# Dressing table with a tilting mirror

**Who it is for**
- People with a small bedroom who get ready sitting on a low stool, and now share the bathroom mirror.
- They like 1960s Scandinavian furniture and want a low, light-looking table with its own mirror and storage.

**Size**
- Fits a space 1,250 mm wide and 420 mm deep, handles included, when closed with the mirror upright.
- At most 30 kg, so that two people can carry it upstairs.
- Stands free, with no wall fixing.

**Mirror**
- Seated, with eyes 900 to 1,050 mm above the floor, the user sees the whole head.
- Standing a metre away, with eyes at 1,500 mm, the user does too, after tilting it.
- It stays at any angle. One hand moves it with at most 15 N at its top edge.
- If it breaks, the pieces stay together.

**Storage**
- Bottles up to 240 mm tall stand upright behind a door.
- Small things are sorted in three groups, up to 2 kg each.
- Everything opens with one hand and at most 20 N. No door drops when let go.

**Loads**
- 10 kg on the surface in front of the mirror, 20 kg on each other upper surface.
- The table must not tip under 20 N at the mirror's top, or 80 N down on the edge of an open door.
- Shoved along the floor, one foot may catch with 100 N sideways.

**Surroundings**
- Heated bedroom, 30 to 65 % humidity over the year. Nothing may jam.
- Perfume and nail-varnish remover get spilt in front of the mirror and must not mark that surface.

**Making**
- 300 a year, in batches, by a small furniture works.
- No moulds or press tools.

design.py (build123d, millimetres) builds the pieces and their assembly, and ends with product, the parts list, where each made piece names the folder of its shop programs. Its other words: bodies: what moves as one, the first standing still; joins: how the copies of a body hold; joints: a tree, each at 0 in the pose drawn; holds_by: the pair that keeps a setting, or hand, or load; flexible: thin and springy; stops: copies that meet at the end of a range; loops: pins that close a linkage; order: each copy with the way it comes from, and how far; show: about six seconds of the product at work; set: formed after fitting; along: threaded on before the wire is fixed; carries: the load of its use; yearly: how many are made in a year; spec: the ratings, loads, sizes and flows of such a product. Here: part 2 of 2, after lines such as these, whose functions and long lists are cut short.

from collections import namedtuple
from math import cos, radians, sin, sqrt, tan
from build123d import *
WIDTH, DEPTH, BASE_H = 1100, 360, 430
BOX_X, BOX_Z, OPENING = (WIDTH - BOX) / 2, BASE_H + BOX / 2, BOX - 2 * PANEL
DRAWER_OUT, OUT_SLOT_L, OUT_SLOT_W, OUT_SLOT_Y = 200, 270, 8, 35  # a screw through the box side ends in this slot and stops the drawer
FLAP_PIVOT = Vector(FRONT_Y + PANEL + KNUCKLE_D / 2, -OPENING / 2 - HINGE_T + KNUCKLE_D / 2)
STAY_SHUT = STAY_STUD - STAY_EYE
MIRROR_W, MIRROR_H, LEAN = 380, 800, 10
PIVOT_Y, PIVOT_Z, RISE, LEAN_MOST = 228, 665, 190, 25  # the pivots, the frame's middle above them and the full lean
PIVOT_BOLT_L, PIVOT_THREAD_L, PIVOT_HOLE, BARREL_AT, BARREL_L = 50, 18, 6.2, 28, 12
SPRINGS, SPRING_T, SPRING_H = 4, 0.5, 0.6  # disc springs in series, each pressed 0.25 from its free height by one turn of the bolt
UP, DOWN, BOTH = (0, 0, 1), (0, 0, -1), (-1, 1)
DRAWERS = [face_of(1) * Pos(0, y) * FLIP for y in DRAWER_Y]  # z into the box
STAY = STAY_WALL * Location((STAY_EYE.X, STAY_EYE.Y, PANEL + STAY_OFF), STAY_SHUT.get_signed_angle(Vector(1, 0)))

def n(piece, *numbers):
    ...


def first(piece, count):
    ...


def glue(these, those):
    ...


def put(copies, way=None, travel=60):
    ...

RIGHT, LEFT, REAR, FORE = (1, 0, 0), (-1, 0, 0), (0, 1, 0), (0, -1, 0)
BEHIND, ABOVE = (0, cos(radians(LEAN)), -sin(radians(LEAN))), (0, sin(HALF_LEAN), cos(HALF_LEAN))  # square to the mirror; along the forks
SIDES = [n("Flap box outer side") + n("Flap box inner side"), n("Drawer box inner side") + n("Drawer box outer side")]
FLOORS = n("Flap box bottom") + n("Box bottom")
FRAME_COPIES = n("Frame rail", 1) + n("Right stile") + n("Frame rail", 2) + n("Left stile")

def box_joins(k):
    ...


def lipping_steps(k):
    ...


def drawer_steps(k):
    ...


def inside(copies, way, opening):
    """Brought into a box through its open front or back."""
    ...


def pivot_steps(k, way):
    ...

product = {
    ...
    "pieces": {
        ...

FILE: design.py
        "Pivot bush": {"bought": "flanged plain bush 6 x 8 x 10, flange 12, plastic", "material": "filled pa6 with solid lubricant", "finish": "dark grey plastic", "grams": 0.41},
        "Magnetic catch": {"bought": "light magnetic catch 32 x 13, 1.5 kg", "material": "abs", "finish": "brown plastic", "grams": 7.5},
        "Strike": {"bought": "strike plate 30 x 12 for a magnetic catch", "material": "mild steel", "finish": "zinc steel", "grams": 3.2},  # sold with the catch

        "Barrel nut": {"bought": "steel barrel nut M6, 10 x 12", "material": "mild steel S235", "finish": "zinc steel", "grams": 5.6,
                       "threads": [{"male": False, "d": 6, "pitch": 1, "from": [-5, 0, 0], "to": [5, 0, 0]}]},
        "Pivot bolt": {"bought": "low-head socket screw DIN 7984 M6 x 50, thread 18 long, 8.8", "material": "bolt steel 23MnB4", "finish": "zinc steel", "grams": 13,
                       "threads": [{"male": True, "d": 6, "pitch": 1, "from": [0, 0, -PIVOT_BOLT_L], "to": [0, 0, PIVOT_THREAD_L - PIVOT_BOLT_L]}]},
        "Brake washer": {"bought": "plastic washer M8, 8.4 x 16 x 1, thin, nylon", "material": "pa66", "finish": "white nylon", "grams": 0.17},
        "Brake shim": {"bought": "shim ring DIN 988, 8 x 14 x 0.2", "material": "mild steel", "finish": "bright steel", "grams": 0.16},
        "Brake spring": {"bought": "wave spring washer 8 x 14 x 0.15, for 8 mm shaft, free height 1.08, 35 N as pressed to 0.4", "material": "spring steel", "finish": "bright steel", "grams": 0.12, "flexible": True},
        "Stud washer": {"bought": "large or penny washer ISO7093 M5, 15 x 1, zinc steel", "material": "mild steel", "finish": "zinc steel", "grams": 1.2},
        "Stay rivet": {"bought": "steel rivet 5 x 8 with a hollow tip, rolled over", "material": "mild steel", "finish": "zinc steel", "grams": 1.4, "set": True},
        "Disc spring": {"bought": "disc spring 12.5 x 6.2 x 0.5, DIN 2093 series B, free height 0.85, 285 N as pressed to 0.6", "material": "spring steel 51CrV4", "finish": "blackened steel", "grams": 0.36},
        "Pivot washer": {"bought": "ISO7089 M6"}, "Stop pin": {"bought": "ISO2338 6x30"}, "Hinge screw": {"bought": "WOOD 3.5x12"}, "Plate screw": {"bought": "WOOD 3.5x12"},
        "Stud screw": {"bought": "TAPPING 4.8x19"}, "Stop screw": {"bought": "TAPPING 4.8x16"}, "Bracket screw": {"bought": "TAPPING 3.5x13"}, "Catch screw": {"bought": "TAPPING 2.9x13"},
        "Base screw": {"bought": "WOOD 4x35"}, "Strike screw": {"bought": "WOOD 3x12"}, "Pull screw": {"bought": "WOOD 3x25"},
        "Backing screw": {"bought": "WOOD 3x16"}, "Rail screw": {"bought": "WOOD 4x40"}, "Leg screw": {"bought": "WOOD 5x35"},
    },

    "bodies": {
        "table": first("Apron", 2),
        "mirror": [*FRAME_COPIES, *first("Mitre key", 4), "Mirror glass-1", *first("Glass spacer", 4), *first("Glass pad", 4), "Mirror backing-1", *first("Backing screw", 12), "Mirror rail-1",
                   *first("Rail screw", 4), *first("Barrel nut", 2), *first("Stop pin", 2), *first("Friction washer", 2), *first("Pivot washer", 2), *first("Disc spring", 2 * SPRINGS), *first("Pivot bolt", 2)],
        "flap": ["Flap-1", "Flap edging-1", "Bottom lipping-1", "Pull-4", *n("Pull screw", 7, 8), "Hinge moving leaf-1", *n("Hinge screw", 5, 6, 7, 8),
                 "Stay bracket-1", "Stay rivet-1", *first("Bracket screw", 2), "Strike-1", *first("Strike screw", 2)],
        "stay": ["Stay arm-1"],
        **{f"drawer {k}": [f"{name}-{k}" for name in ("Drawer front", "Drawer edging", "Drawer back", "Drawer bottom", "Pull")] + n("Drawer side", 2 * k - 1, 2 * k) + n("Pull screw", 2 * k - 1, 2 * k) for k in (1, 2, 3)},
    },
    "joins": [
        *glue(first("Dowel", 4), n("Apron", 1)), *glue(n("Dowel", 5, 6, 7, 8), n("Apron", 2)), *glue(first("Cross rail", 2), first("Apron", 2)),
        *glue(n("Dowel", 1, 2, 7, 8), n("Cross rail", 1)), *glue(n("Dowel", 3, 4, 5, 6), n("Cross rail", 2)),
        *glue(n("Leg", 1, 2), n("Apron", 1)), *glue(n("Leg", 3, 4), n("Apron", 2)),
        *glue(first("Shelf edge", 2), n("Shelf")), ["Shelf glass-1", "Shelf-1", "rests"], *box_joins(1), *box_joins(2),
        *glue(n("Runner", 1, 2, 3), SIDES[1][:1]), *glue(n("Runner", 4, 5, 6), SIDES[1][1:]),
        *glue(n("Drawer stop", 1), SIDES[1][:1]), *glue(n("Drawer stop", 2), SIDES[1][1:]), *glue(first("Drawer stop", 2), n("Box back", 2)),
        *glue(n("Flap edging") + n("Bottom lipping", 1), n("Flap")), *glue(n("Bottom lipping", 2), n("Box bottom")),
        *[[f"Drawer edging-{k}", f"Drawer front-{k}", "glue"] for k in (1, 2, 3)],
        *[join for k in (1, 2, 3) for join in glue(n("Drawer side", 2 * k - 1, 2 * k), n("Drawer front", k) + n("Drawer back", k)) + glue(n("Drawer bottom", k), n("Drawer back", k))],
        *glue(FRAME_COPIES[::2], FRAME_COPIES[1::2]), *glue(n("Mitre key", 1, 2), n("Frame rail", 1)), *glue(n("Mitre key", 3, 4), n("Frame rail", 2)),
        *glue(n("Mitre key", 2, 3), n("Right stile")), *glue(n("Mitre key", 1, 4), n("Left stile")),
        *[[f"Glass spacer-{k + 1}", member, "glue"] for k, member in enumerate(FRAME_COPIES)], *glue(first("Glass pad", 4), n("Mirror glass")),
        *glue(first("Stop pin", 2) + first("Friction washer", 2), n("Mirror rail")),
        *[[f"Pivot bolt-{k}", f"Barrel nut-{k}", "glue"] for k in (1, 2)],  # medium thread locker, which lets the friction be set again
    ],

    "joints": [
        {"name": "tilt", "type": "hinge", "on": "table", "moves": "mirror", "at": [0, PIVOT_Y, PIVOT_Z], "axis": LEFT, "range": [-LEAN, LEAN_MOST - LEAN], "holds_by": ["Friction washer-1", "Swivel plate-1"]},  # the other end holds as much
        {"name": "flap", "type": "hinge", "on": "table", "moves": "flap", "at": [-BOX_X, FLAP_PIVOT.X, BOX_Z + FLAP_PIVOT.Y], "axis": RIGHT, "range": [0, 90], "holds_by": ["Magnetic catch-1", "Strike-1"]},
        {"name": "stay", "type": "hinge", "on": "flap", "moves": "stay", "at": STAY.position, "axis": RIGHT, "holds_by": ["Stay arm-1", "Brake washer-2"]},
        *[{"name": f"drawer {k}", "type": "slide", "on": "table", "moves": f"drawer {k}", "at": DRAWERS[k - 1].position, "axis": FORE, "range": [0, DRAWER_OUT]} for k in (1, 2, 3)],
    ],
    "loops": [{"between": ["stay", "table"], "type": "slot", "at": (STAY * Pos(STAY_SHUT.length, 0)).position, "axis": RIGHT, "along": [0, STAY_SHUT.X, STAY_SHUT.Y]}],
    "stops": [
        *[{"joint": "tilt", "at": end, "between": [f"Stop pin-{k}", f"Swivel plate-{k}"]} for end in (-LEAN, LEAN_MOST - LEAN) for k in (1, 2)],
        {"joint": "flap", "at": 0, "between": ["Strike-1", "Magnetic catch-1"]}, {"joint": "flap", "at": 90, "between": ["Stay arm-1", "Stay stud-1"]},
        *[{"joint": f"drawer {k}", "at": 0, "between": [f"Drawer side-{2 * k - 1}", "Drawer stop-1"]} for k in (1, 2, 3)],
        *[{"joint": f"drawer {k}", "at": DRAWER_OUT, "between": [f"Drawer side-{2 * k - 1}", f"Stop screw-{k}"]} for k in (1, 2, 3)],
    ],
    "order": [
        put(n("Apron", 1)), put(n("Leg", 1, 2), FORE), put(first("Leg screw", 4), REAR),
        {"group": "rear legs", "steps": [put(n("Apron", 2)), put(n("Leg", 3, 4), REAR), put(n("Leg screw", 5, 6, 7, 8), FORE)]},
        put(first("Dowel", 4), REAR), put(first("Cross rail", 2), REAR), put(n("Dowel", 5, 6, 7, 8), REAR), put(["@rear legs"], REAR),
        {"group": "shelf", "steps": [put(n("Shelf")), put(n("Shelf edge", 1), FORE), put(n("Shelf edge", 2), REAR)]}, put(["@shelf"], UP), put(n("Base screw", 1, 2, 7, 8), DOWN),
        {"group": "catch side", "steps": [put(SIDES[0][1:]), put(n("Magnetic catch"), LEFT), put(first("Catch screw", 2), LEFT)]},
        {"group": "flap box", "steps": [
            put(SIDES[0][:1]), put(FLOORS[:1], DOWN), put(n("Box top", 1), UP), put(["@catch side"], RIGHT), *lipping_steps(1),
            put(n("Swivel plate", 1), RIGHT), put(n("Plate screw", 1, 2), RIGHT)]},
        put(["@flap box"], LEFT), put(n("Base screw", 3, 4, 5, 6), DOWN),
        {"group": "runner side", "steps": [put(SIDES[1][1:]), put(n("Runner", 4, 5, 6), LEFT), put(n("Drawer stop", 2), LEFT)]},
        {"group": "drawer box", "steps": [
            put(SIDES[1][:1]), put(n("Runner", 1, 2, 3), RIGHT), put(n("Drawer stop", 1), RIGHT), put(FLOORS[1:], DOWN), put(n("Box top", 2), UP), put(["@runner side"], RIGHT),
            put(n("Box back", 2), REAR), *lipping_steps(2), put(n("Bottom lipping", 2), FORE), put(n("Swivel plate", 2), LEFT), put(n("Plate screw", 3, 4), LEFT)]},
        put(["@drawer box"], RIGHT, 320), put(n("Base screw", 9, 10, 11, 12), DOWN), put(n("Shelf glass"), UP),
        {"group": "mirror", "steps": [
            put(FRAME_COPIES[:1]), put(FRAME_COPIES[1::2], BEHIND), put(FRAME_COPIES[2:3], BEHIND), put(first("Mitre key", 4), BEHIND), put(first("Glass spacer", 4), BEHIND),
            put(n("Mirror glass"), BEHIND), put(first("Glass pad", 4), BEHIND), put(n("Mirror backing"), BEHIND), put(first("Backing screw", 12), BEHIND),
            put(n("Mirror rail"), BEHIND), put(first("Rail screw", 4), BEHIND), put(first("Barrel nut", 2), BEHIND),
            put(n("Stop pin", 1), LEFT), put(n("Friction washer", 1), LEFT), put(n("Stop pin", 2), RIGHT), put(n("Friction washer", 2), RIGHT)]},
        put(["@mirror"], ABOVE, 320), *pivot_steps(1, LEFT), *pivot_steps(2, RIGHT),
        {"group": "flap", "steps": [
            put(n("Flap")), put(n("Flap edging"), UP, 300), put(n("Bottom lipping", 1), FORE), put(n("Pull", 4), FORE), put(n("Pull screw", 7, 8), REAR),
            put(n("Strike"), REAR), put(first("Strike screw", 2), REAR), put(n("Hinge fixed leaf") + n("Hinge moving leaf"), REAR), put(n("Hinge screw", 5, 6, 7, 8), REAR)]},
        put(["@flap"], FORE), inside(first("Hinge screw", 4), UP, REAR), inside(n("Stay stud"), RIGHT, REAR), inside(n("Brake washer", 1), RIGHT, REAR),
        {"group": "stay", "steps": [put(n("Stay bracket")), put(n("Stay arm"), LEFT), put(n("Stay rivet"), LEFT)]},
        *[inside([copy], RIGHT, REAR) for copy in ("@stay", "Brake washer-2", "Brake shim-1", "Brake spring-1", "Stud washer-1", "Stud screw-1")],
        put(first("Bracket screw", 2), REAR, 360), put(n("Box back", 1), REAR),  # this back lay in dry, to square the box while its glue set
        *[step for k in (1, 2, 3) for step in (drawer_steps(k), put([f"@drawer {k}"], FORE, 360), put(n("Stop screw", k), LEFT))],
    ],
    "show": [
        {"move": {"tilt": LEAN_MOST - LEAN}, "seconds": 1}, {"move": {"flap": 90}, "seconds": 1.2},
        {"move": {"drawer 1": 200, "drawer 2": 150, "drawer 3": 80}, "seconds": 1.3}, {"move": {"tilt": -LEAN}, "seconds": 1},
        {"move": {"tilt": 0, "flap": 0, "drawer 1": 0, "drawer 2": 0, "drawer 3": 0}, "seconds": 1.5},
    ],
    "carries": [{"on": ["Shelf glass-1"], "newtons": 100}, *[{"on": n("Box top", k), "newtons": 200} for k in (1, 2)], *[{"on": n("Drawer bottom", k), "newtons": 20} for k in (1, 2, 3)]],
    # The table stands free on 23.5 kg: it lifts at 115 N on the open flap's edge with the drawers out, and at 29 N on the mirror's top.
    "spec": {"size": [WIDTH, None, None], "loads": [{"joint": "flap", "newtons": 80}, {"joint": "tilt", "newtons": 20}]},
}
